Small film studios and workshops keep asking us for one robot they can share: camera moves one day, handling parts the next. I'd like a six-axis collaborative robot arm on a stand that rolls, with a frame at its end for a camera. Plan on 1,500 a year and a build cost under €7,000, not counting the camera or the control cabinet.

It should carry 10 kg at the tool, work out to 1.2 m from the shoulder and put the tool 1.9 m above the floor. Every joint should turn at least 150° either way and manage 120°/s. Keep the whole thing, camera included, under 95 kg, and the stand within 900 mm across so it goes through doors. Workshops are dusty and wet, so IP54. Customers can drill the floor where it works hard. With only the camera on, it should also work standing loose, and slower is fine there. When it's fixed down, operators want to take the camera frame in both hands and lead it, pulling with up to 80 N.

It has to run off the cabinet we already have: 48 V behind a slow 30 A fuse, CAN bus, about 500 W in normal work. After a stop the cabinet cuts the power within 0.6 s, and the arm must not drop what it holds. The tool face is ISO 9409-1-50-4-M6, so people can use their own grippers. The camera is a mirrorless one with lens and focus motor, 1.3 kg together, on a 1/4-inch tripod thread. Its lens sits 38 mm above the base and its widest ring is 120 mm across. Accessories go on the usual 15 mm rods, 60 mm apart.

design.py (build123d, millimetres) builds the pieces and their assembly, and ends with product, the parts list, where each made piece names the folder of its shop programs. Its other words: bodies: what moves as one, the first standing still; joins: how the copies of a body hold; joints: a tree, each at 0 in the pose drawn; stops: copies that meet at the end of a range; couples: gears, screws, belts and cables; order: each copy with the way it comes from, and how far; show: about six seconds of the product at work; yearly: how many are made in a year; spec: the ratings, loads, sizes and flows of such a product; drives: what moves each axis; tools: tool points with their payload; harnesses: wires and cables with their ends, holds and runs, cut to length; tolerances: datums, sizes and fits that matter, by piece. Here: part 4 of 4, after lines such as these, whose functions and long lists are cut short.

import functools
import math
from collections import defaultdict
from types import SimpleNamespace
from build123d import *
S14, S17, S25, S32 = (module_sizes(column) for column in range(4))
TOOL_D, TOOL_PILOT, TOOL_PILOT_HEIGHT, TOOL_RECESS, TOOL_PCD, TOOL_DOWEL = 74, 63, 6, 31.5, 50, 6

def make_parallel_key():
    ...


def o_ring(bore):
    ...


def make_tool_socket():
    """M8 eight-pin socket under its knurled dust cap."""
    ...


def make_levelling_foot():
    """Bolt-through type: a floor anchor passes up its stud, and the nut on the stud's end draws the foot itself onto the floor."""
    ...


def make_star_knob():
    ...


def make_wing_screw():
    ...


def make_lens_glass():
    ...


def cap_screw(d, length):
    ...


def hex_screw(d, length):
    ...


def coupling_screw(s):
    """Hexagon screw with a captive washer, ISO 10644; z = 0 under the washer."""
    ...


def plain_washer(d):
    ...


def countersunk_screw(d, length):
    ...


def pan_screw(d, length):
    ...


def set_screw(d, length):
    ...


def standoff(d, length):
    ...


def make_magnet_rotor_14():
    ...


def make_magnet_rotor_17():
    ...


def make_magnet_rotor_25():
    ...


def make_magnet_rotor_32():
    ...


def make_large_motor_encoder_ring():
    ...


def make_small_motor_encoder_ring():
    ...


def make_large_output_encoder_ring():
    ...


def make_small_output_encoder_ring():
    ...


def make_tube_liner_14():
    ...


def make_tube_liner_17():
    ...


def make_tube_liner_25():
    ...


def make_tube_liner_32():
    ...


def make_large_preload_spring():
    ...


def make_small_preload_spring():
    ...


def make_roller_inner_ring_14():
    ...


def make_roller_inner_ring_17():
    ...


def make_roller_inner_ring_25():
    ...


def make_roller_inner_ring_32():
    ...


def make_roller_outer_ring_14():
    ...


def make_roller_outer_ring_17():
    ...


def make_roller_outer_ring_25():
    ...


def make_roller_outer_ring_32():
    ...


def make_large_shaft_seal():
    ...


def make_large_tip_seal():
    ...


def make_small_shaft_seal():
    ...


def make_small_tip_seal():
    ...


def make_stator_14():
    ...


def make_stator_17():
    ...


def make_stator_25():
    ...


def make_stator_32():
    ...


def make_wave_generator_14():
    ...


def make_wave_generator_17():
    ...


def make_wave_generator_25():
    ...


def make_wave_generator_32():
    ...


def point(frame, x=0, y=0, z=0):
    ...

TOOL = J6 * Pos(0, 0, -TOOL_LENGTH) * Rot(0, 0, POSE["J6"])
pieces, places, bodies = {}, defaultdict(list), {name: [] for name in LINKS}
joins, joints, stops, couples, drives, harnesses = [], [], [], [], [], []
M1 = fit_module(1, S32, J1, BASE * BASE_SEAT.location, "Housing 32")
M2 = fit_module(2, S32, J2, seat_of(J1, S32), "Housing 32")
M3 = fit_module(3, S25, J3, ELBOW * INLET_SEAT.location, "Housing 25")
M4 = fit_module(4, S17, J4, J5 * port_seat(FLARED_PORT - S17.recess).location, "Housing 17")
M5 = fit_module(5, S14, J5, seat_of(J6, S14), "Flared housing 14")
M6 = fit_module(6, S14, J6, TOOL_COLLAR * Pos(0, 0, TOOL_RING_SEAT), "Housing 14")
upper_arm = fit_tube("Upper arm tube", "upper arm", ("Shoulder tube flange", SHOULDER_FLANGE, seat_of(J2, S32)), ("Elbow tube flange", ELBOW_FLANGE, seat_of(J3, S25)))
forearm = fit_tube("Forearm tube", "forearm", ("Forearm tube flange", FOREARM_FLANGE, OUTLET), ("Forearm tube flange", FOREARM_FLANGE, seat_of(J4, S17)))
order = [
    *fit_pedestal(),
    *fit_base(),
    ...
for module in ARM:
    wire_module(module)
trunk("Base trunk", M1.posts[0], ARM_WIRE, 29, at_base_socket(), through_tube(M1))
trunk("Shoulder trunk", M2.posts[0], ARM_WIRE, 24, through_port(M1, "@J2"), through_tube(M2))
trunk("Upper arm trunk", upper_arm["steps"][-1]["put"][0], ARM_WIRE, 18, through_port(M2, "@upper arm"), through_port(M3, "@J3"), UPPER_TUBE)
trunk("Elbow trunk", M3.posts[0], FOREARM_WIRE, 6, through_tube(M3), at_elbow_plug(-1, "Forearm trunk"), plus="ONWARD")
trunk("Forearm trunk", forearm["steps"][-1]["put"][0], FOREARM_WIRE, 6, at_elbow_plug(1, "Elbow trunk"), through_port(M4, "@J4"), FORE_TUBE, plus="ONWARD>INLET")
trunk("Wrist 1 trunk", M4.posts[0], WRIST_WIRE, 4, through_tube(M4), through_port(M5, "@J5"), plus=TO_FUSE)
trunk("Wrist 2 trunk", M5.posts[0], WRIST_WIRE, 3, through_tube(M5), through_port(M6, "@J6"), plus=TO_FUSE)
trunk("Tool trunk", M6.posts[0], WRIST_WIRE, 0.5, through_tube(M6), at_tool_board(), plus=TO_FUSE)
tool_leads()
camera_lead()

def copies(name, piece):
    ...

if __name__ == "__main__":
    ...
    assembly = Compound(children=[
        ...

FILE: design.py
        *copies("Lens glass", make_lens_glass()),  # Lens glass
        *copies("Levelling foot", make_levelling_foot()),  # Levelling foot
        *copies("Magnet rotor 14", make_magnet_rotor_14()),  # Magnet rotor 14
        *copies("Magnet rotor 17", make_magnet_rotor_17()),  # Magnet rotor 17
        *copies("Magnet rotor 25", make_magnet_rotor_25()),  # Magnet rotor 25
        *copies("Magnet rotor 32", make_magnet_rotor_32()),  # Magnet rotor 32
        *copies("Large motor encoder ring", make_large_motor_encoder_ring()),  # Large motor encoder ring
        *copies("Small motor encoder ring", make_small_motor_encoder_ring()),  # Small motor encoder ring
        *copies("Large output encoder ring", make_large_output_encoder_ring()),  # Large output encoder ring
        *copies("Small output encoder ring", make_small_output_encoder_ring()),  # Small output encoder ring
        *copies("Parallel key", make_parallel_key()),  # Parallel key
        *copies("Large preload spring", make_large_preload_spring()),  # Large preload spring
        *copies("Small preload spring", make_small_preload_spring()),  # Small preload spring
        *copies("Roller inner ring 14", make_roller_inner_ring_14()),  # Roller inner ring 14
        *copies("Roller inner ring 17", make_roller_inner_ring_17()),  # Roller inner ring 17
        *copies("Roller inner ring 25", make_roller_inner_ring_25()),  # Roller inner ring 25
        *copies("Roller inner ring 32", make_roller_inner_ring_32()),  # Roller inner ring 32
        *copies("Roller outer ring 14", make_roller_outer_ring_14()),  # Roller outer ring 14
        *copies("Roller outer ring 17", make_roller_outer_ring_17()),  # Roller outer ring 17
        *copies("Roller outer ring 25", make_roller_outer_ring_25()),  # Roller outer ring 25
        *copies("Roller outer ring 32", make_roller_outer_ring_32()),  # Roller outer ring 32
        *copies("Large shaft seal", make_large_shaft_seal()),  # Large shaft seal
        *copies("Small shaft seal", make_small_shaft_seal()),  # Small shaft seal
        *copies("Standoff M2.5x18", standoff(2.5, 18)),  # Standoff M2.5x18
        *copies("Standoff M3x30", standoff(3, 30)),  # Standoff M3x30
        *copies("Standoff M3x35", standoff(3, 35)),  # Standoff M3x35
        *copies("Standoff M3x50", standoff(3, 50)),  # Standoff M3x50
        *copies("Star knob", make_star_knob()),  # Star knob
        *copies("Stator 14", make_stator_14()),  # Stator 14
        *copies("Stator 17", make_stator_17()),  # Stator 17
        *copies("Stator 25", make_stator_25()),  # Stator 25
        *copies("Stator 32", make_stator_32()),  # Stator 32
        *copies("Tool socket", make_tool_socket()),  # Tool socket
        *copies("Large tip seal", make_large_tip_seal()),  # Large tip seal
        *copies("Small tip seal", make_small_tip_seal()),  # Small tip seal
        *copies("Tube liner 14", make_tube_liner_14()),  # Tube liner 14
        *copies("Tube liner 17", make_tube_liner_17()),  # Tube liner 17
        *copies("Tube liner 25", make_tube_liner_25()),  # Tube liner 25
        *copies("Tube liner 32", make_tube_liner_32()),  # Tube liner 32
        *copies("Wave generator 14", make_wave_generator_14()),  # Wave generator 14
        *copies("Wave generator 17", make_wave_generator_17()),  # Wave generator 17
        *copies("Wave generator 25", make_wave_generator_25()),  # Wave generator 25
        *copies("Wave generator 32", make_wave_generator_32()),  # Wave generator 32
        *copies("Wing screw", make_wing_screw()),  # Wing screw
        *copies("Cap screw M10x35", cap_screw(10, 35)),  # Cap screw M10x35
        *copies("Cap screw M2.5x6", cap_screw(2.5, 6)),  # Cap screw M2.5x6
        *copies("Cap screw M3x10", cap_screw(3, 10)),  # Cap screw M3x10
        *copies("Cap screw M3x20", cap_screw(3, 20)),  # Cap screw M3x20
        *copies("Cap screw M3x25", cap_screw(3, 25)),  # Cap screw M3x25
        *copies("Cap screw M3x30", cap_screw(3, 30)),  # Cap screw M3x30
        *copies("Cap screw M3x45", cap_screw(3, 45)),  # Cap screw M3x45
        *copies("Cap screw M3x6", cap_screw(3, 6)),  # Cap screw M3x6
        *copies("Cap screw M3x8", cap_screw(3, 8)),  # Cap screw M3x8
        *copies("Cap screw M4x16", cap_screw(4, 16)),  # Cap screw M4x16
        *copies("Cap screw M4x25", cap_screw(4, 25)),  # Cap screw M4x25
        *copies("Cap screw M4x35", cap_screw(4, 35)),  # Cap screw M4x35
        *copies("Cap screw M5x16", cap_screw(5, 16)),  # Cap screw M5x16
        *copies("Cap screw M5x35", cap_screw(5, 35)),  # Cap screw M5x35
        *copies("Cap screw M5x45", cap_screw(5, 45)),  # Cap screw M5x45
        *copies("Cap screw M6x18", cap_screw(6, 18)),  # Cap screw M6x18
        *copies("Countersunk screw M3x12", countersunk_screw(3, 12)),  # Countersunk screw M3x12
        *copies("Countersunk screw M3x20", countersunk_screw(3, 20)),  # Countersunk screw M3x20
        *copies("Countersunk screw M3x8", countersunk_screw(3, 8)),  # Countersunk screw M3x8
        *copies("Countersunk screw M6x20", countersunk_screw(6, 20)),  # Countersunk screw M6x20
        *copies("Countersunk screw M6x25", countersunk_screw(6, 25)),  # Countersunk screw M6x25
        *copies("Coupling screw M3x12", coupling_screw(S14)),  # Coupling screw M3x12
        *copies("Coupling screw M4x16", coupling_screw(S25)),  # Coupling screw M4x16
        *copies("Coupling screw M5x20", coupling_screw(S32)),  # Coupling screw M5x20
        *copies("Hex screw M6x16", hex_screw(6, 16)),  # Hex screw M6x16
        *copies("O-ring 37x1", o_ring(37)),  # O-ring 37x1
        *copies("O-ring 46x1", o_ring(46)),  # O-ring 46x1
        *copies("O-ring 57x1", o_ring(57)),  # O-ring 57x1
        *copies("O-ring 67x1", o_ring(67)),  # O-ring 67x1
        *copies("O-ring 86x1", o_ring(86)),  # O-ring 86x1
        *copies("O-ring 93x1", o_ring(93)),  # O-ring 93x1
        *copies("O-ring 121x1", o_ring(121)),  # O-ring 121x1
        *copies("Pan screw M2.5x20", pan_screw(2.5, 20)),  # Pan screw M2.5x20
        *copies("Pan screw M2.5x6", pan_screw(2.5, 6)),  # Pan screw M2.5x6
        *copies("Pan screw M3x10", pan_screw(3, 10)),  # Pan screw M3x10
        *copies("Pan screw M3x8", pan_screw(3, 8)),  # Pan screw M3x8
        *copies("Set screw M2x4", set_screw(2, 4)),  # Set screw M2x4
        *copies("Set screw M4x4", set_screw(4, 4)),  # Set screw M4x4
        *copies("Washer M6", plain_washer(6)),  # Washer M6
        *copies("Washer M10", plain_washer(10)),  # Washer M10
    ])

product = {
    "name": "I10 six-axis collaborative robot arm on a pedestal, with camera cage",
    "yearly": 1500,
    "pieces": pieces,
    "bodies": bodies,
    "joins": joins,
    "joints": joints,
    "stops": stops,
    "couples": couples,
    "drives": drives,
    # The payload is the arm's rating, and needs the pedestal anchored: knobs off, and an M8 anchor of the site through each foot, 354 mm out. Standing free,
    # it carries the camera only, with J2 and J3 held to 30 degrees a second and 140 a second squared. For J5, the centre of 10 kg lies within 45 mm of the face.
    "tools": [{"on": "Tool flange-1", "at": point(TOOL), "payload_kg": 10}],
    "tolerances": {"together": [["Upper arm tube", "Shoulder tube flange"], ["Upper arm tube", "Elbow tube flange"], ["Forearm tube", "Forearm tube flange"]]},
    "harnesses": harnesses,
    "order": order,
    "show": [
        {"move": {"J1": -35, "J2": 15, "J3": 35, "J4": 50, "J5": 8, "J6": 35}, "seconds": 1.5},
        {"move": {"J1": 60, "J2": 12, "J3": 20, "J4": 20, "J5": -20, "J6": -60}, "seconds": 2},
        {"move": {"J1": 25, "J2": -8, "J3": -10, "J4": -8, "J5": 25, "J6": 130}, "seconds": 1.8},
        {"move": {"J1": 0, "J2": 0, "J3": 0, "J4": 0, "J5": 0, "J6": 0}, "seconds": 1.4},
    ],
    "spec": {
        "grams": 83000,
        "volts": 48,
        "watts": 500,
        "ip": 54,
        "mates": [["Tool flange-1", f"PCD {TOOL_PCD}"]],
    },
}
